Subject: Changing dresser for the nursery range

Hello,

We need a changing dresser for parents with a small nursery. It has three drawers, with a changing tray on top. Once the child is out of nappies the tray comes off and an ordinary dresser remains. We plan on 20,000 a year.

It must fit an alcove 950 mm wide and reach no more than 550 mm from the wall. The surface under the changing pad should be 800 to 1,000 mm above the floor. Our pad measures 787 x 406 mm. It must lie flat, with a rim at least 65 mm above that surface on all four sides. The surface must carry 45 kg without damage, and the tray must stay put when an adult pushes it towards the wall with 200 N.

Each drawer holds 10 kg, opens at least 230 mm and needs no more than 30 N to pull. Nothing may stick out from the fronts, and gaps round the closed drawers must stay under 5 mm, except where the hand takes hold.

Tipping worries us most. Following ASTM F2057, the dresser must stay upright without a wall fixing, tray on or off, with all three drawers open and empty, 27.2 kg on the front of one, and the rear feet raised 11 mm. We also want a wall tie whose fixing to the dresser holds 267 N.

Expect wet wipes, spilt water and a heated room. It ships flat, and parents put it together at home with a screwdriver. Two adults should be able to move it, so please stay under 60 kg.

Regards

# The design

**What tips it**

The tip test decides most of this dresser, so I start there. A child of 27.2 kg is 267 N at the front of an open drawer. What holds the dresser down is its own weight behind the front feet. So I want the front feet far forward, a short drawer stroke, light drawers and a heavy rear.

The case is 450 deep. Each leg has a 66 mm top under a 70 mm base rail, which puts its centre 35 behind the front; more than 2 mm further forward and the leg overhangs the rail. The leg rows are 380 apart, so raising the rear 11 mm tilts everything about 1 in 35.

With a stroke of 260, the child sits 295 in front of the middle of the front pads. The top drawer's edge is 864 high, so the tilt adds 25: 267 N x 0.320 m = 85 N·m. I estimate the dresser at 65 kg. With all drawers open its centre of mass is about 143 behind the same line after tilting: 65 x 9.81 x 0.143 = 91 N·m. On that estimate it stays up, but too narrowly to count as shown.

Two things at the rear make that possible. The back is 25 mm MDF, about 10.5 kg. At 18 mm it would be 3 kg lighter and lose 11 N·m, more than the reserve. A steel bar of 810 x 100 x 15, 9.5 kg, lies on the case bottom just in front of the back and gives 31 N·m.

I looked at a deeper case instead of the bar. The wall tie needs 44 mm behind the case, so the 550 limit allows a case 506 deep. That gains about 19 N·m, which doesn't replace the bar. A 300 stroke would be handier, but the child's moment rises to 96 N·m while the dresser's falls to 84. So the stroke stays at 260.

**Case and base**

Sides and top are 18 mm MDF, the bottom 16 mm, all painted. MDF suits sawing, routing and drilling on a vacuum table at this volume. It asks for stock thicknesses, blind holes that leave at least 3 mm of board, and eased edges that hold paint. Top and bottom are 862 wide and stand 1 proud of the sides.

Parents need joints that close with a screwdriver, so the top and back are held by 15 mm cam locks, with 8 mm dowels to take the shear. The back is 0.5 lower than the sides, so the top seats on the sides.

The base frame is 21 mm pine, glued and screwed under the bottom. The sides stand outside the legs, so the load arches the base between them. Glued, frame and bottom bend as one. I estimate about 1 mm of arch against a 3 mm drawer gap.

The bar only works at the rear. The dowels between bottom and sides are therefore uneven, 40 and 378 behind the front. Turned round, every dowel misses its hole by 32. A parent could leave loose dowels out, so these four are glued into the bottom at the factory.

The legs are turned beech, 150 long, each on an M8 hanger bolt that engages its T-nut by 16 mm.

**Drawers that roll and stop**

A loaded drawer weighs about 16 kg. On wooden runners, with friction near 0.3, it would take 47 N to pull. Bought 400 mm roller slides should need far less, and their ramp holds the drawer shut. They take 12.5 to 13 mm a side; I give them 12.7, so the box is 798.6 wide.

The fronts are 818 x 222 in 16 mm MDF, with 3 mm gaps all round. A knob would stick out, so each front has a notch about 155 wide and 27 deep, and the fingers pull on the back of the front.

Sides and backs of the box are 12 mm plywood, sawn, grooved, bored and painted, because they take screws in their edges. The 6 mm MDF bottom slides into grooves.

With a child on an open drawer the slide's wheels are only 116 apart. The child alone gives 267 x 290 / 116 = 670 N across the two rear wheels. With the drawer's own weight that is about 360 N on each rear wheel and 520 N on each front one. This is hard on a 45 kg class slide and on the short screws that hold it to the box. Before release the screws' pull must be worked out and the maker must confirm the wheel loads; if the screws fall short, more must go in sideways.

**A tray that comes off**

The tray is a mitred pine frame, 18 x 89 in section, stained and varnished. Inside it measures 824 x 414, so the pad has 4 mm front and rear. One moulded section serves all four rails. The 6 mm MDF floor is bedded in waterproof glue in their grooves, which keeps spills out of the joint. With 45 kg spread over it, the floor sees about 4 MPa. If it sags, it lands on the dresser top 7 mm below.

Screwing down through the top would leave holes in the later dresser. Instead, two 3 mm steel plates at the rear join the tray to the case back. A 200 N push at the rim acts 128 above the plates' lower screws. Less the tray's own weight, that leaves about 9 N·m a plate. The section through the holes has 54 x 3² / 6 = 81 mm³, so the stress is about 110 MPa, below the 140 MPa minimum yield of DC01. In line with one plate, though, a push could put nearly all 18 N·m on it, about 220 MPa. So the plates must become 4 mm thick, for about 125. The plates are blanked and pierced in one die, then zinc plated.

**Putting it together**

The factory glues up the tray, and the base with its bottom and the uneven dowels, and screws down the bar. At home:

1. Slide members and cam bolts go on the sides.
2. The sides close on the back and the cams are locked.
3. The base goes on, guided by its dowels, with four long screws up into the sides, and the legs are spun in.
4. The top is dropped on and locked while the case is still empty and the cams can be reached.
5. The drawers are built and hooked in.
6. The tray, its plates, the wall spacers and the wall tie follow.

**Check against the brief**

- Width: met, 862 of 950.
- Reach from the wall: met, 494 of 550 with the tie and the wall spacers.
- Surface height: met, 898 in 800 to 1,000.
- Pad and rim: met, 824 x 414 inside with a 77 mm rim against 65.
- 45 kg on the surface: low stress by the sum above; to be tested.
- 200 N push: missed off centre until the plates are 4 mm thick; screws, and a push at the tray's corners, outside the plates, to be tested. Free of the wall, the dresser would lift its front feet above about 100 N and rock back. So two turned beech spacers as deep as the tie, 44, are screwed high on the back, and the case already rests against the wall.
- Drawer travel: met, 260 against 230. The rear 132 mm of each drawer's inside stays under cover; that is the price of the tip test.
- 10 kg a drawer and 30 N pull: to be tested, since the ramp's share is unknown.
- Fronts and gaps: met, flush with 3 mm gaps where 5 is the limit; the arch under load is to be tested.
- Tip test: not yet shown, 91 against 85 N·m on an estimated mass. With the tray off the two are about equal over the pad middles, and 91 against 82 over the pads' front edge, where it would really pivot. The parts must be weighed and the sum redone; if the reserve stays this thin, the stroke must drop to 240, which adds about 9 N·m. Slides, their screws and the whole dresser are to be tested.
- Wall tie at 267 N: two screws in the 25 mm back; to be tested.
- Spills: to be tested.
- Heated room: open; MDF shrinks more than pine does along the grain, so the glued base's bow and the glued tray floor's pull on its rails have to be calculated.
- Flat packing, a screwdriver and a removable tray: met.
- Mass: missed, about 65 kg against 60. The extra is at the rear, where it keeps the dresser up. Would you accept this if the drawers, about 18 kg, are lifted out before a move, leaving about 47?

One weak spot remains, and I count it as missed. With 10 kg in every open drawer and a child on one, which is more than the brief's test, only the wall tie holds it. An interlock must let only one drawer open at a time, yet free the next once one is lifted out for a move, and its drag counts towards the 30 N pull. With the tray off, where the dresser has only about 85 N·m, two shut drawers give back 2 x 6 x 9.81 x 0.26 = 31 and 10 kg in the third takes about 10, which leaves 106 against 85. How the interlock does all this has to be worked out before release; the model below doesn't have it.

design.py (build123d, millimetres) builds the pieces and their assembly, and ends with product, the parts list, where each made piece names the folder of its shop programs. Its other words: bodies: what moves as one, the first standing still; joins: how the copies of a body hold; joints: a tree, each at 0 in the pose drawn; stops: copies that meet at the end of a range; order: each copy with the way it comes from, and how far; show: about six seconds of the product at work; in_place: wound, tied or threaded where it sits; carries: the load of its use; yearly: how many are made in a year; spec: the ratings, loads, sizes and flows of such a product; turn: leaves its place by turning.

FILE: design.py
"""Three-drawer changing dresser: knock-down case, roller slides, removable tray."""
from math import sqrt

from build123d import *


# Case
WIDTH, PANEL, BOTTOM_T, OPEN_H = 860, 18, 16, 678
DEPTH = 450
PROUD = 1  # of top and bottom beyond the sides
EASE, CORNER_R = 1.5, 2
OPEN_W, SIDE_X = WIDTH - 2 * PANEL, (WIDTH - PANEL) / 2
GRID, JOINT_SET, CONNECTOR_SET = 32, 72, 120  # system holes; cams and connector screws from the corners
JOINT_YS, CONNECTOR_YS = (JOINT_SET, DEPTH - JOINT_SET), (CONNECTOR_SET, DEPTH - CONNECTOR_SET)
DOWEL_YS = (JOINT_SET - GRID, DEPTH - JOINT_SET + GRID)
BOTTOM_DOWEL_YS = (DOWEL_YS[0], DOWEL_YS[1] - GRID)  # uneven, so that the base fits only with its counterweight at the rear

# Back and counterweight: unanchored, they balance 27.2 kg on a drawer with all three open (ASTM F2057)
BACK_T, BACK_GAP = 25, 0.5  # the gap lets the top seat on the sides
BACK_Y, BACK_JOINT_Y = DEPTH - BACK_T, DEPTH - BACK_T + PANEL / 2
BACK_CAM_ZS, BACK_DOWEL_ZS = (JOINT_SET + GRID, OPEN_H - JOINT_SET), (JOINT_SET, OPEN_H - JOINT_SET + GRID)
WEIGHT_L, WEIGHT_W, WEIGHT_T, WEIGHT_R, WEIGHT_SUNK = 810, 100, 15, 1, 2
WEIGHT_Y, WEIGHT_XS = BACK_Y - WEIGHT_W / 2 - 2, [200 * (i - 1.5) for i in range(4)]

# Base
BASE_T, LEG_H, LEG_TOP_D, LEG_FOOT_D, LEG_FOOT_R, LEG_X = 21, 150, 66, 31, 4, 310
RAIL_W, LEG_SCREW = 70, 55  # glued under the bottom, with a screw on each side of every leg
BASE_SCREW_XS = [x + dx for x in (-LEG_X, LEG_X) for dx in (-LEG_SCREW, LEG_SCREW)]
END_RAIL_X, END_RAIL_L = (WIDTH - RAIL_W) / 2, DEPTH - 2 * RAIL_W
RAIL_YS, BASE_DOWEL_XS = (RAIL_W / 2, DEPTH - RAIL_W / 2), (-GRID / 2, GRID / 2)  # the legs stand under the middle of the rails
FOOT_PAD_D, FOOT_PAD_T = 22, 2

# Drawers
GAP, NOTCH_W, NOTCH_H, NOTCH_LEAN, NOTCH_R = 3, 155, 27, 14, 5
FRONT_W, FRONT_H = OPEN_W - 2 * GAP, (OPEN_H - 4 * GAP) / 3
FRONT_T = 16  # light, as it overhangs the legs when open
SLIDE_L, SLIDE_GAP, STROKE, BOX_Z = 400, 12.7, 260, 19  # standard 400 roller slide with an early out-stop; it takes 12.5 to 13 a side
BOX_W, BOX_H, BOX_T = OPEN_W - 2 * SLIDE_GAP, 180, 12
BOX_X, BOX_IN = (BOX_W - BOX_T) / 2, BOX_W - 2 * BOX_T
BOX_DOWEL_Z, BOX_SCREW_ZS, BOX_BACK_Y = 102, (44, 140), SLIDE_L - 18
BOX_CAM_ZS = (BOX_DOWEL_Z - 1.5 * GRID, BOX_DOWEL_Z + 1.5 * GRID)
FLOOR_T, GROOVE_W, FLOOR_PLAY = 6, 6.4, 0.7  # drawer bottoms and tray floor
BOX_GROOVE_Z, BOX_GROOVE_D = 12, 6
BOX_GROOVE_L = BOX_IN + 2 * BOX_GROOVE_D + GROOVE_W
BOX_FLOOR_L = BOX_BACK_Y - BOX_T / 2

# Roller slide; heights count from the underside of the drawer box
SLIDE_Y, SLIDE_T, SLIDE_SCREW_YS = FRONT_T + 1, 1.5, (37, 165, 357)
WHEEL_R, WHEEL_X, WHEEL_W, WHEEL_Y = 10, 3, 7, 13
TRACK_Z, TRACK_H, TRACK_W, RIDE_Z = 3, 21.5, 10.8, 18.8
HEAD_PLATE_L, HEAD_PLATE_H, TRACK_Y, MOUTH_Y, AXLE_R = 48, 34, 28, 52, 4
STOP_H, DIMPLE_H, TRACK_MID = 2, 1.8, TRACK_Z + TRACK_H / 2  # without the self-closing ramp
REAR_WHEEL_Y = SLIDE_L - SLIDE_T - WHEEL_R

# Tray
TRAY_H, TRAY_T, FELT_T = 89, 18, 1
TRAY_GROOVE_Z, TRAY_GROOVE_W, TRAY_GROOVE_D = 6, 6.2, 8  # the floor is bedded all round in waterproof glue
MITRE_Y, MITRE_ZS = 13.5, (32, 68)
FELT_D, FELT_Y = 15, 190
BRACKET_W, BRACKET_H, BRACKET_T, BRACKET_R = 64, 112, 3, 3
BRACKET_X, BRACKET_PITCH, BRACKET_SPAN = 220, 40, 2 * GRID

# Tip restraint
ANCHOR_T, ANCHOR_L, ANCHOR_H, ANCHOR_DROP, ANCHOR_BAR = 2.5, 24, 50, 10, 4
ANCHOR_SCREW_ZS = (0, 20)
STRAP_T, STRAP_W, STRAP_L = 1.5, 7.6, 90
SPACER_L = 2 * ANCHOR_L - ANCHOR_BAR  # as deep as the restraint, so that the case rests against the wall
SPACER_D, SPACER_BORE, SPACER_FLOOR, SPACER_X = 40, 10, 8, 330

# Fittings and their holes
CAM_D, CAM_SET, BOLT_HOLE, BOLT_THREAD, BALL_R, BALL_OFF = 15, 34, 7, 11, 3, 1.6  # standard 15 mm cam lock
CAM_DEPTH, CAM_PLAY = {PANEL: 13.5, BOX_T: 9.5}, 0.2
DOWEL_D, SMALL_DOWEL_D, DOWEL_L, DOWEL_IN, MITRE_DOWEL_L = 8, 6, 30, 12, 20
HANGER_D, HANGER_OUT, HANGER_IN, LEG_HOLE_L = 8, 18, 42, 45  # M8 leg thread
NUT_D, NUT_L, NUT_FLANGE_D, NUT_FLANGE_T, NUT_SUNK = 10, 17, 22, 1.5, 2  # M8 T-nut
CONNECTOR_L, SCREW_L, WEIGHT_SCREW_L, SMALL_SCREW_L, MEMBER_SCREW_L, ANCHOR_SCREW_L = 70, 32, 25, 16, 9.5, 22
PILOT = {3.5: 2.5, 4: 2.8, 4.2: 3, 5: 3.5, 8: 6}  # by the screw's diameter
CLEAR = {3.5: 4, 4: 4.5, 4.2: 5, 5: 5.5}
HEAD = {3.5: 7, 4: 8, 5: 10}
PILOT_L, BOLT_PILOT_L = SMALL_SCREW_L - 1, BOLT_THREAD + 1
DOWEL_FACE, DOWEL_EDGE = DOWEL_IN + 0.5, DOWEL_L - DOWEL_IN + 1  # depths of dowel holes

# Heights above the floor
BASE_Z = FOOT_PAD_T + LEG_H
BOTTOM_Z = BASE_Z + BASE_T
SIDE_Z = BOTTOM_Z + BOTTOM_T
TOP_Z = SIDE_Z + OPEN_H
TRAY_Z = TOP_Z + PANEL + FELT_T
FRONT_ZS = [GAP + k * (FRONT_H + GAP) for k in range(3)]  # above the bottom
BRACKET_Z = TOP_Z + 12
BRACKET_XS = [x + dx * BRACKET_PITCH / 2 for x in (-BRACKET_X, BRACKET_X) for dx in (-1, 1)]
ANCHOR_Z = TOP_Z - 60
SPACER_Z = TOP_Z - 40

HANDS = (-1, 1)
LEFT, RIGHT, FRONT, REAR, DOWN, UP = (-1, 0, 0), (1, 0, 0), (0, -1, 0), (0, 1, 0), (0, 0, -1), (0, 0, 1)
MIN, MID, MAX = Align.MIN, Align.CENTER, Align.MAX
BASE_SCREWS = [(x, y) for y in RAIL_YS for x in BASE_SCREW_XS] + [(h * END_RAIL_X, DEPTH / 2) for h in HANDS]
CONNECTORS = [(h * SIDE_X, y) for h in HANDS for y in CONNECTOR_YS]


def site(point, out, across=None):
    """A place on a face, with its z pointing out of the material."""
    return Location(Plane(point, x_dir=across, z_dir=out))


def bore(out, points, d, depth, sink=0):
    """Holes square to the face that looks toward out, countersunk if sink is given."""
    with Locations([site(p, out) for p in points]):
        if sink:
            CounterSinkHole(d / 2, sink / 2, depth, 90)
        else:
            Hole(d / 2, depth)


def cam_seats(edge, face, points, thickness):
    """For each point on an edge: the bolt's hole, and the cam's bore in the face."""
    bore(edge, points, BOLT_HOLE, CAM_SET)
    centres = [Vector(p) - Vector(edge) * CAM_SET + Vector(face) * thickness / 2 for p in points]
    bore(face, centres, CAM_D, CAM_DEPTH[thickness] + CAM_PLAY)


def ease(part, axis):
    """Rounds the edges of both broad faces."""
    faces = part.faces().sort_by(axis)
    fillet(faces[0].edges() + faces[-1].edges(), EASE)


def make_top():
    with BuildPart() as top:
        with BuildSketch():
            RectangleRounded(WIDTH + 2 * PROUD, DEPTH, CORNER_R, align=(MID, MIN))
        extrude(amount=PANEL)
        ease(top, Axis.Z)
        bore(DOWN, [(h * SIDE_X, y, 0) for h in HANDS for y in JOINT_YS], PILOT[5], BOLT_PILOT_L)
        bore(DOWN, [(h * SIDE_X, y, 0) for h in HANDS for y in DOWEL_YS], DOWEL_D, DOWEL_FACE)
    return top.part


def make_bottom():
    with BuildPart() as bottom:
        with BuildSketch():
            RectangleRounded(WIDTH + 2 * PROUD, DEPTH, CORNER_R, align=(MID, MIN))
        extrude(amount=BOTTOM_T)
        ease(bottom, Axis.Z)
        bore(DOWN, [(x, y, 0) for x, y in CONNECTORS], CLEAR[5], BOTTOM_T)
        bore(DOWN, [(x, y, 0) for x, y in BASE_SCREWS], PILOT[4], SCREW_L - BASE_T + 1)
        bore(UP, [(h * SIDE_X, y, BOTTOM_T) for h in HANDS for y in BOTTOM_DOWEL_YS], DOWEL_D, DOWEL_FACE)
        bore(UP, [(x, WEIGHT_Y, BOTTOM_T) for x in WEIGHT_XS], PILOT[4], WEIGHT_SCREW_L + WEIGHT_SUNK - WEIGHT_T + 1)
    return bottom.part


def make_side(hand):
    inward, mid = (-hand, 0, 0), hand * PANEL / 2  # the inner face lies at x = 0
    with BuildPart() as side:
        with Locations((mid, 0, 0)):
            Box(PANEL, DEPTH, OPEN_H, align=(MID, MIN, MIN))
        fillet(side.edges().filter_by(Axis.Z).group_by(Axis.Y)[0], EASE)
        cam_seats(UP, inward, [(mid, y, OPEN_H) for y in JOINT_YS], PANEL)
        bore(UP, [(mid, y, OPEN_H) for y in DOWEL_YS], DOWEL_D, DOWEL_EDGE)
        bore(DOWN, [(mid, y, 0) for y in BOTTOM_DOWEL_YS], DOWEL_D, DOWEL_EDGE)
        bore(DOWN, [(mid, y, 0) for y in CONNECTOR_YS], PILOT[5], CONNECTOR_L - BASE_T - BOTTOM_T + 2)
        bore(inward, [(0, BACK_JOINT_Y, z) for z in BACK_CAM_ZS], PILOT[5], BOLT_PILOT_L)
        bore(inward, [(0, BACK_JOINT_Y, z) for z in BACK_DOWEL_ZS], DOWEL_D, DOWEL_FACE)
        bore(inward, [(0, SLIDE_Y + y, z + BOX_Z + TRACK_MID) for z in FRONT_ZS for y in SLIDE_SCREW_YS], PILOT[3.5], PILOT_L)
    return side.part


def make_left_side():
    return make_side(-1)


def make_right_side():
    return make_side(1)


def make_back():
    with BuildPart() as back:
        Box(OPEN_W, BACK_T, OPEN_H - BACK_GAP, align=(MID, MIN, MIN))
        for h in HANDS:
            cam_seats((h, 0, 0), FRONT, [(h * OPEN_W / 2, PANEL / 2, z) for z in BACK_CAM_ZS], PANEL)
            bore((h, 0, 0), [(h * OPEN_W / 2, PANEL / 2, z) for z in BACK_DOWEL_ZS], DOWEL_D, DOWEL_EDGE)
        bore(REAR, [(x, BACK_T, BRACKET_Z - BRACKET_SPAN / 2 - SIDE_Z) for x in BRACKET_XS], PILOT[4.2], PILOT_L)
        bore(REAR, [(0, BACK_T, ANCHOR_Z + z - SIDE_Z) for z in ANCHOR_SCREW_ZS], PILOT[4.2], ANCHOR_SCREW_L - ANCHOR_T + 1)
        bore(REAR, [(h * SPACER_X, BACK_T, SPACER_Z - SIDE_Z) for h in HANDS], PILOT[4.2], ANCHOR_SCREW_L - SPACER_FLOOR + 1)
    return back.part


def make_counterweight():
    with BuildPart() as weight:
        Box(WEIGHT_L, WEIGHT_W, WEIGHT_T, align=(MID, MID, MIN))
        fillet(weight.edges().filter_by(Axis.X), WEIGHT_R)
        bore(UP, [(x, 0, WEIGHT_T) for x in WEIGHT_XS], CLEAR[4], WEIGHT_T, sink=HEAD[4] + 2 * WEIGHT_SUNK)
    return weight.part


def make_base_rail():
    with BuildPart() as rail:
        with BuildSketch():
            RectangleRounded(WIDTH, RAIL_W, CORNER_R)
        extrude(amount=BASE_T)
        ease(rail, Axis.Z)
        bore(UP, [(h * LEG_X, 0, BASE_T) for h in HANDS], NUT_D, BASE_T)
        bore(UP, [(h * LEG_X, 0, BASE_T) for h in HANDS], NUT_FLANGE_D + 1, NUT_SUNK)
        bore(DOWN, [(x, 0, 0) for x in BASE_SCREW_XS], CLEAR[4], BASE_T, sink=HEAD[4])
        bore(REAR, [(h * END_RAIL_X + x, RAIL_W / 2, BASE_T / 2) for h in HANDS for x in BASE_DOWEL_XS], DOWEL_D, DOWEL_L / 2 + 1)
    return rail.part


def make_base_end_rail():
    with BuildPart() as rail:
        Box(RAIL_W, END_RAIL_L, BASE_T, align=(MID, MID, MIN))
        fillet(rail.edges().filter_by(Axis.Y), EASE)
        bore(DOWN, [(0, 0, 0)], CLEAR[4], BASE_T, sink=HEAD[4])
        bore(DOWN, [(SIDE_X - END_RAIL_X, y - DEPTH / 2, 0) for y in CONNECTOR_YS], CLEAR[5], BASE_T, sink=HEAD[5])
        for h in HANDS:
            bore((0, h, 0), [(x, h * END_RAIL_L / 2, BASE_T / 2) for x in BASE_DOWEL_XS], DOWEL_D, DOWEL_L / 2 + 1)
    return rail.part


def make_leg():
    with BuildPart() as leg:
        Cone(LEG_FOOT_D / 2, LEG_TOP_D / 2, LEG_H, align=(MID, MID, MIN))
        fillet(leg.edges().sort_by(Axis.Z)[0], LEG_FOOT_R)
        bore(UP, [(0, 0, LEG_H)], PILOT[HANGER_D], LEG_HOLE_L)
    return leg.part


def make_drawer_front():
    with BuildPart() as front:
        with BuildSketch(Plane.XZ) as outline:
            RectangleRounded(FRONT_W, FRONT_H, CORNER_R, align=(MID, MIN))
            with Locations((0, FRONT_H - NOTCH_H / 2)):
                Trapezoid(NOTCH_W, NOTCH_H, 90 - NOTCH_LEAN, rotation=180, mode=Mode.SUBTRACT)
            fillet(outline.vertices().filter_by_position(Axis.X, -NOTCH_W, NOTCH_W), NOTCH_R)
        extrude(amount=-FRONT_T)
        ease(front, Axis.Y)
        with BuildSketch(Plane.XZ.offset(-FRONT_T)):
            with Locations((0, BOX_Z + BOX_GROOVE_Z + GROOVE_W / 2)):
                SlotOverall(BOX_GROOVE_L, GROOVE_W)
        extrude(amount=BOX_GROOVE_D, mode=Mode.SUBTRACT)
        bore(REAR, [(h * BOX_X, FRONT_T, BOX_Z + z) for h in HANDS for z in BOX_CAM_ZS], PILOT[5], BOLT_PILOT_L)
        bore(REAR, [(h * BOX_X, FRONT_T, BOX_Z + BOX_DOWEL_Z) for h in HANDS], SMALL_DOWEL_D, DOWEL_FACE)
    return front.part


def make_drawer_side(hand):
    outward = (hand, 0, 0)
    with BuildPart() as side:
        Box(BOX_T, SLIDE_L, BOX_H, align=(MID, MIN, MIN))
        fillet(side.edges().filter_by(Axis.Y), EASE)
        with Locations((-hand * BOX_T / 2, 0, BOX_GROOVE_Z)):
            Box(2 * BOX_GROOVE_D, SLIDE_L, GROOVE_W, align=(MID, MIN, MIN), mode=Mode.SUBTRACT)
        cam_seats(FRONT, outward, [(0, 0, z) for z in BOX_CAM_ZS], BOX_T)
        bore(FRONT, [(0, 0, BOX_DOWEL_Z)], SMALL_DOWEL_D, DOWEL_EDGE)
        bore(outward, [(hand * BOX_T / 2, BOX_BACK_Y, z) for z in BOX_SCREW_ZS], CLEAR[4], BOX_T, sink=HEAD[4])
        bore(DOWN, [(0, SLIDE_Y - FRONT_T + y, 0) for y in SLIDE_SCREW_YS], PILOT[3.5], MEMBER_SCREW_L - 0.5)
    return side.part


def make_left_drawer_side():
    return make_drawer_side(-1)


def make_right_drawer_side():
    return make_drawer_side(1)


def make_drawer_back():
    with BuildPart() as back:
        Box(BOX_IN, BOX_T, BOX_H, align=(MID, MID, MIN))
        fillet(back.edges().filter_by(Axis.X), EASE)
        with Locations((0, -BOX_T / 2, BOX_GROOVE_Z)):
            Box(BOX_IN, 2 * BOX_GROOVE_D, GROOVE_W, align=(MID, MID, MIN), mode=Mode.SUBTRACT)
        for h in HANDS:
            bore((h, 0, 0), [(h * BOX_IN / 2, 0, z) for z in BOX_SCREW_ZS], PILOT[4], SCREW_L - BOX_T + 2)
    return back.part


def make_floor(width, depth, groove):
    with BuildPart() as floor:
        Box(width + 2 * (groove - FLOOR_PLAY), depth + 2 * (groove - FLOOR_PLAY), FLOOR_T, align=(MID, MID, MIN))
    return floor.part


def make_drawer_bottom():
    return make_floor(BOX_IN, BOX_FLOOR_L, BOX_GROOVE_D)


def make_tray_floor():
    return make_floor(WIDTH - 2 * TRAY_T, DEPTH - 2 * TRAY_T, TRAY_GROOVE_D)


def make_tray_rail(length, pilots=()):
    with BuildPart() as rail:
        with BuildSketch(Plane.YZ):
            RectangleRounded(TRAY_T, TRAY_H, EASE, align=MIN)
            with Locations((TRAY_T, TRAY_GROOVE_Z)):
                Rectangle(TRAY_GROOVE_D, TRAY_GROOVE_W, align=(MAX, MIN), mode=Mode.SUBTRACT)
        extrude(amount=length / 2, both=True)
        with BuildSketch():  # mitres, with the outer corner eased
            Trapezoid(length, TRAY_T, 45, align=(MID, MIN))
            RectangleRounded(length, 2 * TRAY_T, EASE, align=(MID, MIN), mode=Mode.INTERSECT)
        extrude(amount=TRAY_H, mode=Mode.INTERSECT)
        for h in HANDS:
            bore((h, 1, 0), [(h * (length / 2 - MITRE_Y), MITRE_Y, z) for z in MITRE_ZS], SMALL_DOWEL_D, MITRE_DOWEL_L / 2 + 0.5)
        if pilots:
            bore(FRONT, [(x, 0, BRACKET_Z + BRACKET_SPAN / 2 - TRAY_Z) for x in pilots], PILOT[4.2], SMALL_SCREW_L - BRACKET_T + 1)
    return rail.part


def make_tray_front_rail():
    return make_tray_rail(WIDTH)


def make_tray_rear_rail():
    return make_tray_rail(WIDTH, BRACKET_XS)


def make_tray_end_rail():
    return make_tray_rail(DEPTH)


def make_tray_bracket():
    with BuildPart() as bracket:
        with BuildSketch():
            RectangleRounded(BRACKET_W, BRACKET_H, BRACKET_R)
        extrude(amount=BRACKET_T)
        with GridLocations(BRACKET_PITCH, BRACKET_SPAN, 2, 2):
            Hole(CLEAR[4.2] / 2)
    return bracket.part


def make_wall_spacer():
    with BuildPart() as spacer:
        Cylinder(SPACER_D / 2, SPACER_L, align=(MID, MID, MIN))
        ease(spacer, Axis.Z)
        bore(UP, [(0, 0, SPACER_L)], CLEAR[4.2], SPACER_L)
        bore(UP, [(0, 0, SPACER_L)], SPACER_BORE, SPACER_L - SPACER_FLOOR)
    return spacer.part


# Bought parts
def make_case_member(hand):
    """The slide's channel, with the front wheel; it lies on the case side at x = 0."""
    with BuildPart() as member:
        with BuildSketch(Plane.YZ):
            with Locations((0, TRACK_MID)):
                Rectangle(SLIDE_L, TRACK_H + 2 * SLIDE_T, align=(MIN, MID))
            with Locations((0, TRACK_Z + WHEEL_R)):
                RectangleRounded(HEAD_PLATE_L, HEAD_PLATE_H, 4, align=(MIN, MID))
        extrude(amount=SLIDE_T)
        for start, z in ((TRACK_Y, TRACK_Z - SLIDE_T), (MOUTH_Y, TRACK_Z + TRACK_H)):  # the top flange leaves a mouth
            with Locations((0, start, z)):
                Box(TRACK_W, SLIDE_L - start, SLIDE_T, align=MIN)
        with Locations((0, SLIDE_L - SLIDE_T, TRACK_Z)):  # rear stop
            Box(TRACK_W, SLIDE_T, TRACK_H, align=MIN)
        with Locations(site((0, WHEEL_Y, RIDE_Z - WHEEL_R), RIGHT)):
            Cylinder(AXLE_R, WHEEL_X, align=(MID, MID, MIN))
            with Locations((0, 0, WHEEL_X)):
                Cylinder(WHEEL_R, WHEEL_W, align=(MID, MID, MIN))
        dimples = [(DIMPLE_H, y, TRACK_MID) for y in SLIDE_SCREW_YS]
        with Locations([site(p, RIGHT) for p in dimples]):
            Cylinder(5, DIMPLE_H, align=(MID, MID, MAX))
        bore(RIGHT, dimples, CLEAR[3.5], DIMPLE_H, sink=HEAD[3.5])
    return member.part if hand < 0 else member.part.mirror(Plane.YZ)


def make_drawer_member(hand):
    """The slide's Z rail, with the rear wheel and the out-stop."""
    stop_y = WHEEL_Y + STROKE + sqrt(WHEEL_R**2 - (WHEEL_R - STOP_H) ** 2)
    with BuildPart() as member:
        with Locations((SLIDE_GAP - SLIDE_T, 0, -SLIDE_T)):
            Box(BOX_T + SLIDE_T, SLIDE_L, SLIDE_T, align=MIN)
            Box(SLIDE_T, SLIDE_L, RIDE_Z + 2 * SLIDE_T, align=MIN)
        with Locations((WHEEL_X, 0, RIDE_Z)):
            Box(SLIDE_GAP - WHEEL_X, REAR_WHEEL_Y - WHEEL_R - 2, SLIDE_T, align=MIN)
        with Locations((WHEEL_X, stop_y, RIDE_Z - STOP_H)):
            Box(SLIDE_GAP - WHEEL_X, 6, STOP_H, align=MIN)
        with Locations(site((WHEEL_X, REAR_WHEEL_Y, TRACK_Z + WHEEL_R), RIGHT)):
            Cylinder(WHEEL_R, WHEEL_W, align=(MID, MID, MIN))
            Cylinder(AXLE_R, SLIDE_GAP - WHEEL_X, align=(MID, MID, MIN))
        bore(UP, [(SLIDE_GAP + BOX_T / 2, y, 0) for y in SLIDE_SCREW_YS], CLEAR[3.5], SLIDE_T)
    return member.part if hand < 0 else member.part.mirror(Plane.YZ)


def turned(*profile):
    with BuildPart() as part:
        with BuildSketch(Plane.XZ):
            Polygon(*profile, align=None)
        revolve(axis=Axis.Z)
    return part.part


def make_cam_bolt():
    neck = CAM_SET - CAM_D / 2 - 1
    with BuildPart() as bolt:
        add(turned((0, -BOLT_THREAD), (2.5, -BOLT_THREAD), (2.5, 0), (3.15, 0), (3.15, neck), (1.6, neck), (1.6, CAM_SET), (0, CAM_SET)))
        with Locations((0, 0, CAM_SET - BALL_OFF)):
            Sphere(BALL_R)
    return bolt.part

def make_cam(board):
    """Drawn locked, with the bolt coming in along -x; it opens by half a turn to the left."""
    foot, slot = board / 2 - CAM_DEPTH[board], 3.6
    with BuildPart() as cam:
        with Locations((0, 0, foot)):
            Cylinder(CAM_D / 2 - 0.1, CAM_DEPTH[board], align=(MID, MID, MIN))
        with Locations((-1, 0, BALL_R + 0.2)):  # the eccentric wall that draws the head in
            Cylinder(5, board, align=(MID, MID, MAX), mode=Mode.SUBTRACT)
        with Locations((0, BALL_R, 0)):
            Box(CAM_D, CAM_D, slot, align=(MID, MAX, MID), mode=Mode.SUBTRACT)
        Box(CAM_D, slot, board, align=(MAX, MID, MAX), mode=Mode.SUBTRACT)
        with Locations((0, 0, board / 2)):  # cross recess
            Box(9, 1.4, 3.4, mode=Mode.SUBTRACT)
            Box(1.4, 6, 3.4, mode=Mode.SUBTRACT)
    return cam.part


def make_dowel(d, length, sunk):
    r, tip = d / 2 - 0.05, length - sunk
    return turned((0, -sunk), (r - 1, -sunk), (r, 1 - sunk), (r, tip - 1), (r - 1, tip), (0, tip))


def make_wood_screw(d, length):
    return turned((0, 0), (HEAD[d] / 2, 0), (d / 2, -d / 2), (d / 2, 1.2 * d - length), (0, -length))

def make_pan_screw(d, length):
    r, head, high = d / 2, 0.95 * d, 0.83 * d
    return turned((0, high), (0.65 * head, high), (head, 0.58 * high), (head, 0), (r, 0), (r, 0.8 * d - length), (0.1 * d, -length), (0, -length))


def make_t_nut():
    r, barrel, flange = HANGER_D / 2, NUT_D / 2, NUT_FLANGE_D / 2  # without its four prongs
    return turned((r, -NUT_L), (barrel, -NUT_L), (barrel, 0), (flange, 0), (flange, NUT_FLANGE_T), (r, NUT_FLANGE_T))


def make_hanger_bolt():
    r = HANGER_D / 2
    return turned((0, -HANGER_IN), (r, 6 - HANGER_IN), (r, HANGER_OUT), (0, HANGER_OUT))


def make_pad(d, thickness):
    return turned((0, 0), (d / 2, 0), (d / 2, thickness), (0, thickness))


def make_anchor():
    """Angle bracket of the tip restraint, about its lower screw hole; the strap goes round the bar at its tip."""
    with BuildPart() as anchor:
        with Locations((0, 0, -ANCHOR_DROP)):
            Box(ANCHOR_L, ANCHOR_T, ANCHOR_H, align=(MID, MIN, MIN))
            Box(ANCHOR_L, ANCHOR_L, ANCHOR_T, align=(MID, MIN, MIN))
            with Locations((0, ANCHOR_L - ANCHOR_BAR, 0)):
                Box(STRAP_W + 1, 2 * STRAP_T, ANCHOR_T, align=(MID, MAX, MIN), mode=Mode.SUBTRACT)
        bore(REAR, [(0, ANCHOR_T, z) for z in ANCHOR_SCREW_ZS], CLEAR[4.2], ANCHOR_T)
    return anchor.part


def make_strap():
    with BuildPart() as strap:
        with BuildSketch(Plane.YZ):
            RectangleRounded(ANCHOR_BAR + 1 + 2 * STRAP_T, STRAP_L + 2 * STRAP_T, STRAP_T + 0.5)
            RectangleRounded(ANCHOR_BAR + 1, STRAP_L, 0.5, mode=Mode.SUBTRACT)
        extrude(amount=STRAP_W / 2, both=True)
    return strap.part


# Places
DRAWERS = [Pos(0, 0, SIDE_Z + z) for z in FRONT_ZS]
SLIDES = {h: [d * Pos(h * OPEN_W / 2, SLIDE_Y, BOX_Z) for d in DRAWERS] for h in HANDS}
LEGS = [Pos(h * LEG_X, y, BASE_Z) for y in RAIL_YS for h in HANDS]
TRAY_FRONT, TRAY_REAR = Pos(0, 0, TRAY_Z), Pos(0, DEPTH, TRAY_Z) * Rot(0, 0, 180)
CASE_BOLTS = [site((h * SIDE_X, y, TOP_Z), DOWN, (-h, 0, 0)) for h in HANDS for y in JOINT_YS] + [
    site((h * OPEN_W / 2, BACK_JOINT_Y, SIDE_Z + z), (-h, 0, 0), FRONT) for h in HANDS for z in BACK_CAM_ZS]
DRAWER_BOLTS = [d * site((h * BOX_X, FRONT_T, BOX_Z + z), REAR, (h, 0, 0)) for d in DRAWERS for h in HANDS for z in BOX_CAM_ZS]
CASE_CAMS, DRAWER_CAMS = ([b * Pos(0, 0, CAM_SET) * Rot(0, 90, 0) for b in bolts] for bolts in (CASE_BOLTS, DRAWER_BOLTS))
STRAP = Pos(0, DEPTH + ANCHOR_L - ANCHOR_BAR / 2, ANCHOR_Z - ANCHOR_DROP + ANCHOR_T - STRAP_L / 2)
ANCHOR = Pos(0, DEPTH, ANCHOR_Z)

if __name__ == "__main__":
    base_rail, base_end_rail, leg, tray_end_rail = make_base_rail(), make_base_end_rail(), make_leg(), make_tray_end_rail()
    front, drawer_back, drawer_bottom = make_drawer_front(), make_drawer_back(), make_drawer_bottom()
    left_drawer_side, right_drawer_side = make_left_drawer_side(), make_right_drawer_side()
    case_member, drawer_member = ({h: make(h) for h in HANDS} for make in (make_case_member, make_drawer_member))
    bracket, anchor, t_nut, hanger_bolt = make_tray_bracket(), make_anchor(), make_t_nut(), make_hanger_bolt()
    cam_bolt, case_cam, drawer_cam = make_cam_bolt(), make_cam(PANEL), make_cam(BOX_T)
    dowel, drawer_dowel = make_dowel(DOWEL_D, DOWEL_L, DOWEL_IN), make_dowel(SMALL_DOWEL_D, DOWEL_L, DOWEL_IN)
    tray_dowel = make_dowel(SMALL_DOWEL_D, MITRE_DOWEL_L, MITRE_DOWEL_L / 2)
    connector, wood_screw, slide_screw = make_wood_screw(5, CONNECTOR_L), make_wood_screw(4, SCREW_L), make_wood_screw(3.5, SMALL_SCREW_L)
    bracket_screw, member_screw = make_pan_screw(4.2, SMALL_SCREW_L), make_pan_screw(3.5, MEMBER_SCREW_L)
    weight_screw, anchor_screw = make_wood_screw(4, WEIGHT_SCREW_L), make_pan_screw(4.2, ANCHOR_SCREW_L)
    foot_pad, felt, spacer = make_pad(FOOT_PAD_D, FOOT_PAD_T), make_pad(FELT_D, FELT_T), make_wall_spacer()
    assembly = Compound(children=[
        Pos(0, 0, BOTTOM_Z) * make_bottom(),  # Bottom-1
        Pos(0, 0, TOP_Z) * make_top(),  # Top-1
        Pos(-OPEN_W / 2, 0, SIDE_Z) * make_left_side(),  # Left side-1
        Pos(OPEN_W / 2, 0, SIDE_Z) * make_right_side(),  # Right side-1
        Pos(0, BACK_Y, SIDE_Z) * make_back(),  # Back-1
        Pos(0, WEIGHT_Y, SIDE_Z) * make_counterweight(),  # Counterweight-1
        *[Pos(0, y, BASE_Z) * Rot(0, 0, a) * base_rail for y, a in zip(RAIL_YS, (0, 180))],  # Base rail
        *[Pos(h * END_RAIL_X, DEPTH / 2, BASE_Z) * Rot(0, 0, a) * base_end_rail for h, a in zip(HANDS, (180, 0))],  # Base end rail
        *[p * Pos(0, 0, -LEG_H) * leg for p in LEGS],  # Leg
        *[p * Pos(0, 0, -BASE_Z) * foot_pad for p in LEGS],  # Foot pad
        *[p * hanger_bolt for p in LEGS],  # Hanger bolt
        *[p * Pos(0, 0, BASE_T - NUT_SUNK) * t_nut for p in LEGS],  # T-nut
        *[d * front for d in DRAWERS],  # Drawer front
        *[d * Pos(-BOX_X, FRONT_T, BOX_Z) * left_drawer_side for d in DRAWERS],  # Left drawer side
        *[d * Pos(BOX_X, FRONT_T, BOX_Z) * right_drawer_side for d in DRAWERS],  # Right drawer side
        *[d * Pos(0, FRONT_T + BOX_BACK_Y, BOX_Z) * drawer_back for d in DRAWERS],  # Drawer back
        *[d * Pos(0, FRONT_T + BOX_FLOOR_L / 2, BOX_Z + BOX_GROOVE_Z) * drawer_bottom for d in DRAWERS],  # Drawer bottom
        *[p * case_member[-1] for p in SLIDES[-1]],  # Left case member
        *[p * case_member[1] for p in SLIDES[1]],  # Right case member
        *[p * drawer_member[-1] for p in SLIDES[-1]],  # Left drawer member
        *[p * drawer_member[1] for p in SLIDES[1]],  # Right drawer member
        TRAY_FRONT * make_tray_front_rail(),  # Tray front rail-1
        TRAY_REAR * make_tray_rear_rail(),  # Tray rear rail-1
        *[Pos(h * WIDTH / 2, DEPTH / 2, TRAY_Z) * Rot(0, 0, h * 90) * tray_end_rail for h in HANDS],  # Tray end rail
        Pos(0, DEPTH / 2, TRAY_Z + TRAY_GROOVE_Z) * make_tray_floor(),  # Tray floor-1
        *[Pos(h * (WIDTH - TRAY_T) / 2, DEPTH / 2 + v * FELT_Y, TRAY_Z - FELT_T) * felt for h in HANDS for v in HANDS],  # Felt pad
        *[site((h * BRACKET_X, DEPTH, BRACKET_Z), REAR, RIGHT) * bracket for h in HANDS],  # Tray bracket
        *[site((h * SPACER_X, DEPTH, SPACER_Z), REAR) * spacer for h in HANDS],  # Wall spacer
        ANCHOR * anchor,  # Restraint bracket-1
        STRAP * Rot(180, 0, 0) * STRAP.inverse() * ANCHOR * anchor,  # Restraint bracket-2
        STRAP * make_strap(),  # Restraint strap-1
        *[p * cam_bolt for p in CASE_BOLTS + DRAWER_BOLTS],  # Cam bolt
        *[p * case_cam for p in CASE_CAMS],  # Case cam
        *[p * drawer_cam for p in DRAWER_CAMS],  # Drawer cam
        *[site((h * SIDE_X, y, SIDE_Z), UP) * dowel for h in HANDS for y in BOTTOM_DOWEL_YS],  # Dowel
        *[site((h * SIDE_X, y, TOP_Z), DOWN) * dowel for h in HANDS for y in DOWEL_YS],  # Dowel
        *[site((h * OPEN_W / 2, BACK_JOINT_Y, SIDE_Z + z), (-h, 0, 0)) * dowel for h in HANDS for z in BACK_DOWEL_ZS],  # Dowel
        *[site((h * END_RAIL_X + x, y - DOWEL_L / 2 + DOWEL_IN, BASE_Z + BASE_T / 2), REAR) * dowel
          for y in (RAIL_W, DEPTH - RAIL_W) for h in HANDS for x in BASE_DOWEL_XS],  # Dowel
        *[d * site((h * BOX_X, FRONT_T, BOX_Z + BOX_DOWEL_Z), REAR) * drawer_dowel for d in DRAWERS for h in HANDS],  # Drawer dowel
        *[p * site((h * (WIDTH / 2 - MITRE_Y), MITRE_Y, z), (h, 1, 0)) * tray_dowel
          for p in (TRAY_FRONT, TRAY_REAR) for h in HANDS for z in MITRE_ZS],  # Tray dowel
        *[site((x, y, BASE_Z), DOWN) * connector for x, y in CONNECTORS],  # Connector screw
        *[site((x, y, BASE_Z), DOWN) * wood_screw for x, y in BASE_SCREWS],  # Base screw
        *[Pos(x, WEIGHT_Y, SIDE_Z + WEIGHT_T - WEIGHT_SUNK) * weight_screw for x in WEIGHT_XS],  # Weight screw
        *[d * site((h * BOX_W / 2, FRONT_T + BOX_BACK_Y, BOX_Z + z), (h, 0, 0)) * wood_screw
          for d in DRAWERS for h in HANDS for z in BOX_SCREW_ZS],  # Wood screw
        *[p * site((-h * DIMPLE_H, y, TRACK_MID), (-h, 0, 0)) * slide_screw for h in HANDS for p in SLIDES[h] for y in SLIDE_SCREW_YS],  # Slide screw
        *[d * site((h * BOX_X, SLIDE_Y + y, BOX_Z - SLIDE_T), DOWN) * member_screw for d in DRAWERS for h in HANDS for y in SLIDE_SCREW_YS],  # Member screw
        *[site((x, DEPTH + BRACKET_T, BRACKET_Z + v * BRACKET_SPAN / 2), REAR) * bracket_screw for x in BRACKET_XS for v in HANDS],  # Bracket screw
        *[ANCHOR * site((0, ANCHOR_T, z), REAR) * anchor_screw for z in ANCHOR_SCREW_ZS],  # Restraint screw
        *[site((h * SPACER_X, DEPTH + SPACER_FLOOR, SPACER_Z), REAR) * anchor_screw for h in HANDS],  # Spacer screw
    ])


def batch(name, count, k=0):
    """The names of the k-th set of count copies."""
    return [f"{name}-{k * count + i + 1}" for i in range(count)]


def put(copies, way, travel=60):
    return {"put": [copies] if isinstance(copies, str) else copies, "from": way, "travel": travel}


def lock(name, places, count, k):
    """Each cam drops over its bolt's head and is given half a turn."""
    return [{**put(cam, p.z_axis.direction, 20), "turn": {"at": p.position, "axis": p.z_axis.direction, "angle": 180}}
            for cam, p in zip(batch(name, count, k), places[k * count:])]


def side_group(name, k, inward):
    return {"group": f"{name} side", "steps": [
        {"put": [f"{name} side-1"]}, put(batch(f"{name} case member", 3), inward), put(batch("Slide screw", 9, k), inward),
        put(batch("Cam bolt", 2, 2 + k) + batch("Dowel", 2, 4 + k), inward)]}


def drawer_group(k):
    n = k + 1
    return {"group": f"drawer {n}", "steps": [
        {"put": [f"Drawer front-{n}"]}, put(batch("Cam bolt", 4, 2 + k) + batch("Drawer dowel", 2, k), REAR),
        put([f"Left drawer side-{n}", f"Right drawer side-{n}"], REAR), *lock("Drawer cam", DRAWER_CAMS, 4, k),
        put(f"Drawer bottom-{n}", REAR, SLIDE_L), put(f"Drawer back-{n}", REAR),
        put(batch("Wood screw", 2, 2 * k), LEFT), put(batch("Wood screw", 2, 2 * k + 1), RIGHT),
        put([f"Left drawer member-{n}", f"Right drawer member-{n}"], DOWN), put(batch("Member screw", 6, k), DOWN)]}


def made(material, finish, *names):
    return {name: {"folder": name.lower().replace(" ", "_"), "material": material, "finish": finish} for name in names}


def thread(d, pitch, start, end, male=True):
    return {"male": male, "d": d, "pitch": pitch, "from": [0, 0, start], "to": [0, 0, end]}


WHITE = "#f4f4f4 paint"
STAIN = "#876036 walnut"  # a walnut-coloured stain under varnish, not walnut wood
GREY = "#303032 paint"  # the inner parts
STEEL, ZINC = {"material": "steel", "finish": "zinc steel"}, {"material": "zinc", "finish": "zinc steel"}
BEECH, FELT = {"material": "beech", "finish": "beech"}, {"material": "felt", "finish": "#c8c4bc felt"}
HOOK_IN = [[0, -STROKE + 1, 0], [0, 0, TRACK_H - 2 * WHEEL_R - 0.1], [0, STROKE - 1 - REAR_WHEEL_Y + (WHEEL_Y + 2 * WHEEL_R + 3), 0],
           [0, 0, 16], [0, -100, 0]]  # over the stop, out of the mouth
MITRES = [("Tray front rail-1", "Tray end rail-1"), ("Tray front rail-1", "Tray end rail-2"),
          ("Tray rear rail-1", "Tray end rail-2"), ("Tray rear rail-1", "Tray end rail-1")]
TRAY_RAILS = ["Tray front rail-1", "Tray rear rail-1", *batch("Tray end rail", 2)]
BUTTS = [(rail, end) for rail in batch("Base rail", 2) for end in batch("Base end rail", 2)]

product = {
    "name": "Three-drawer changing dresser",
    "yearly": 20000,
    "pieces": {
        **made("MDF", WHITE, "Top", "Bottom", "Left side", "Right side", "Drawer front"),
        **made("MDF", GREY, "Back", "Drawer bottom"),
        **made("plywood", GREY, "Left drawer side", "Right drawer side", "Drawer back"),
        **made("pine", STAIN, "Base rail", "Base end rail", "Tray front rail", "Tray rear rail", "Tray end rail"),
        **made("MDF", STAIN, "Tray floor"),
        **made("beech", STAIN, "Leg", "Wall spacer"),
        **made("steel DC01", "zinc steel", "Tray bracket"),
        **made("mild steel S235", "black paint", "Counterweight"),
        **{f"{side} {member} member": {"bought": f"self-closing roller drawer slide {SLIDE_L} mm 45 kg, travel {STROKE}, {side.lower()} {member} member", **STEEL}
           for side in ("Left", "Right") for member in ("case", "drawer")},
        "Cam bolt": {"bought": "cam lock bolt 34 mm", **STEEL, "threads": [thread(5, -2, 0, -BOLT_THREAD)]},
        "Case cam": {"bought": "cam lock 15 mm for 18 mm board", **ZINC},
        "Drawer cam": {"bought": "cam lock 15 mm for 12 mm board", **ZINC},
        "Dowel": {"bought": "fluted dowel 8 x 30", **BEECH},  # glued in the base and its bottom, dry elsewhere; flutes left off
        "Drawer dowel": {"bought": "fluted dowel 6 x 30", **BEECH},
        "Tray dowel": {"bought": "fluted dowel 6 x 20", **BEECH},
        "Hanger bolt": {"bought": "hanger bolt M8 x 60", **STEEL,
                        "threads": [thread(HANGER_D, 1.25, 0, HANGER_OUT), thread(HANGER_D, -3, 0, -HANGER_IN)]},
        "T-nut": {"bought": "pronged T-nut M8 x 17", **STEEL, "threads": [thread(HANGER_D, 1.25, NUT_FLANGE_T, -NUT_L, male=False)]},
        "Foot pad": {"bought": "self-adhesive felt pad 22 x 2", **FELT},
        "Felt pad": {"bought": "self-adhesive felt pad 15 x 1", **FELT},
        "Restraint bracket": {"bought": "two-hole angle bracket of a furniture tip restraint kit", **STEEL},
        "Restraint strap": {"bought": "nylon strap 7.6 mm 540 N of a furniture tip restraint kit", "material": "PA6", "finish": "white plastic"},
        "Connector screw": {"bought": "WOOD 5x70"},
        "Base screw": {"bought": "WOOD 4x32"},
        "Wood screw": {"bought": "WOOD 4x32"},
        "Weight screw": {"bought": "WOOD 4x25"},
        "Slide screw": {"bought": "WOOD 3.5x16"},
        # The four below are pan-head wood screws of these sizes
        "Member screw": {"bought": "TAPPING 3.5x9.5"},
        "Bracket screw": {"bought": "TAPPING 4.2x16"},
        "Restraint screw": {"bought": "TAPPING 4.2x22"},
        "Spacer screw": {"bought": "TAPPING 4.2x22"},
    },
    "bodies": {"case": ["Bottom-1"], **{f"drawer {k + 1}": [c for step in drawer_group(k)["steps"] for c in step["put"]] for k in range(3)}},
    "joins": [
        *[[a, b, "glue"] for a, b in MITRES + BUTTS],
        *[["Tray floor-1", rail, "glue"] for rail in TRAY_RAILS],
        *[["Bottom-1", rail, "glue"] for rail in batch("Base rail", 2) + batch("Base end rail", 2)],  # frame and bottom bend as one
        *[[dowel, "Bottom-1", "glue"] for dowel in batch("Dowel", 4)],  # always there, so that a base turned round can't go on
        *[[dowel, rail, "glue"] for k, pair in enumerate(MITRES) for dowel in batch("Tray dowel", 2, k) for rail in pair],
        *[[dowel, rail, "glue"] for k, pair in enumerate(BUTTS) for dowel in batch("Dowel", 2, 6 + k) for rail in pair],
        *[[nut, f"Base rail-{k + 1}", "press"] for k in range(2) for nut in batch("T-nut", 2, k)],  # held by its prongs
        *[[pad, leg, "glue"] for pad, leg in zip(batch("Foot pad", 4), batch("Leg", 4))],
        *[[pad, f"Tray end rail-{k + 1}", "glue"] for k in range(2) for pad in batch("Felt pad", 2, k)],
        # The second bracket hangs on the strap; the kit's two 5 x 50 screws that hold it to a wall stud are left off
        *[["Restraint strap-1", anchor, "linked"] for anchor in batch("Restraint bracket", 2)],
    ],
    # The slides' ramps keep a drawer shut; lifted over its out-stop it comes right out
    "joints": [{"name": f"drawer {k + 1}", "type": "slide", "on": "case", "moves": f"drawer {k + 1}",
                "at": [0, SLIDE_Y + SLIDE_L / 2, SIDE_Z + z + BOX_Z + TRACK_MID], "axis": FRONT, "range": [0, STROKE]} for k, z in enumerate(FRONT_ZS)],
    "stops": [{"joint": f"drawer {n}", "at": at, "between": [f"{side} drawer member-{n}", f"{side} case member-{n}"]}
              for n in (1, 2, 3) for at in (0, STROKE) for side in ("Left", "Right")],
    "order": [
        {"group": "tray half", "steps": [
            {"put": ["Tray rear rail-1"]}, put(batch("Tray dowel", 2, 2), (1, -1, 0)), put("Tray end rail-2", (1, -1, 0))]},
        {"group": "tray", "steps": [
            {"put": ["Tray front rail-1"]}, put(batch("Tray dowel", 2, 0), (-1, 1, 0)), put("Tray end rail-1", (-1, 1, 0)),
            put("Tray floor-1", (1, 1, 0)), put(batch("Tray dowel", 2, 1) + batch("Tray dowel", 2, 3), (1, 1, 0)),
            put("@tray half", (1, 1, 0)), put(batch("Felt pad", 4), DOWN)]},
        {"group": "base", "steps": [
            {"put": ["Base rail-1"]}, put(batch("Dowel", 4, 3), REAR), put(batch("Base end rail", 2), REAR),
            put(batch("Dowel", 4, 4), REAR), put("Base rail-2", REAR), put(batch("T-nut", 4), UP),
            put("Bottom-1", UP), put(batch("Base screw", len(BASE_SCREWS)), DOWN), put("Counterweight-1", UP), put(batch("Weight screw", 4), UP),
            put(batch("Dowel", 4), UP)]},
        *[{"group": f"leg {n}", "steps": [{"put": [f"Leg-{n}"]}, put(f"Hanger bolt-{n}", UP), put(f"Foot pad-{n}", DOWN)]} for n in (1, 2, 3, 4)],
        {"group": "restraint", "steps": [{"put": batch("Restraint bracket", 2)}, {"put": ["Restraint strap-1"], "in_place": "threaded"}]},
        {"group": "top", "steps": [{"put": ["Top-1"]}, put(batch("Cam bolt", 4), DOWN)]},
        side_group("Left", 0, RIGHT), side_group("Right", 1, LEFT), *[drawer_group(k) for k in range(3)],
        {"put": ["@Left side"]}, put("Back-1", RIGHT), put("@Right side", RIGHT), *lock("Case cam", CASE_CAMS, 4, 1),
        put("@base", DOWN), put(batch("Connector screw", 4), DOWN, CONNECTOR_L),
        *[put(f"@leg {n}", DOWN) for n in (1, 2, 3, 4)],  # spun into their T-nuts
        put(batch("Dowel", 4, 1), UP), put("@top", UP), *lock("Case cam", CASE_CAMS, 4, 0),
        *[{"put": [f"@drawer {k + 1}"], "path": HOOK_IN,  # tilted nose up about its rear wheels
           "turn": {"at": [0, SLIDE_Y + REAR_WHEEL_Y, SIDE_Z + z + BOX_Z + TRACK_Z + WHEEL_R], "axis": LEFT, "angle": 0.35}} for k, z in enumerate(FRONT_ZS)],
        put("@tray", UP), put(batch("Tray bracket", 2), REAR), put(batch("Bracket screw", 8), REAR),
        put(batch("Wall spacer", 2), REAR), put(batch("Spacer screw", 2), REAR),
        put("@restraint", REAR), put(batch("Restraint screw", 2), REAR),
    ],

    "show": [{"move": {"drawer 3": STROKE}, "seconds": 1.2}, {"move": {"drawer 3": 0, "drawer 2": STROKE}, "seconds": 1.5},
             {"move": {"drawer 2": 0, "drawer 1": STROKE}, "seconds": 1.5}, {"move": {"drawer 1": 0}, "seconds": 1.2}],
    "carries": [{"on": ["Tray floor-1"], "newtons": 441}, {"on": batch("Drawer bottom", 3), "newtons": 3 * 98}],
    "spec": {"size": [WIDTH + 2 * PROUD, None, TRAY_Z + TRAY_H], "loads": [
        {"on": "Restraint bracket-1", "newtons": 267, "way": REAR},  # the wall strap's pull
        {"on": "Drawer front-3", "newtons": 267, "way": DOWN},  # a child of 27.2 kg
        {"on": "Tray front rail-1", "newtons": 200, "way": REAR},  # an adult's push, with the dresser against the wall
    ]},
}
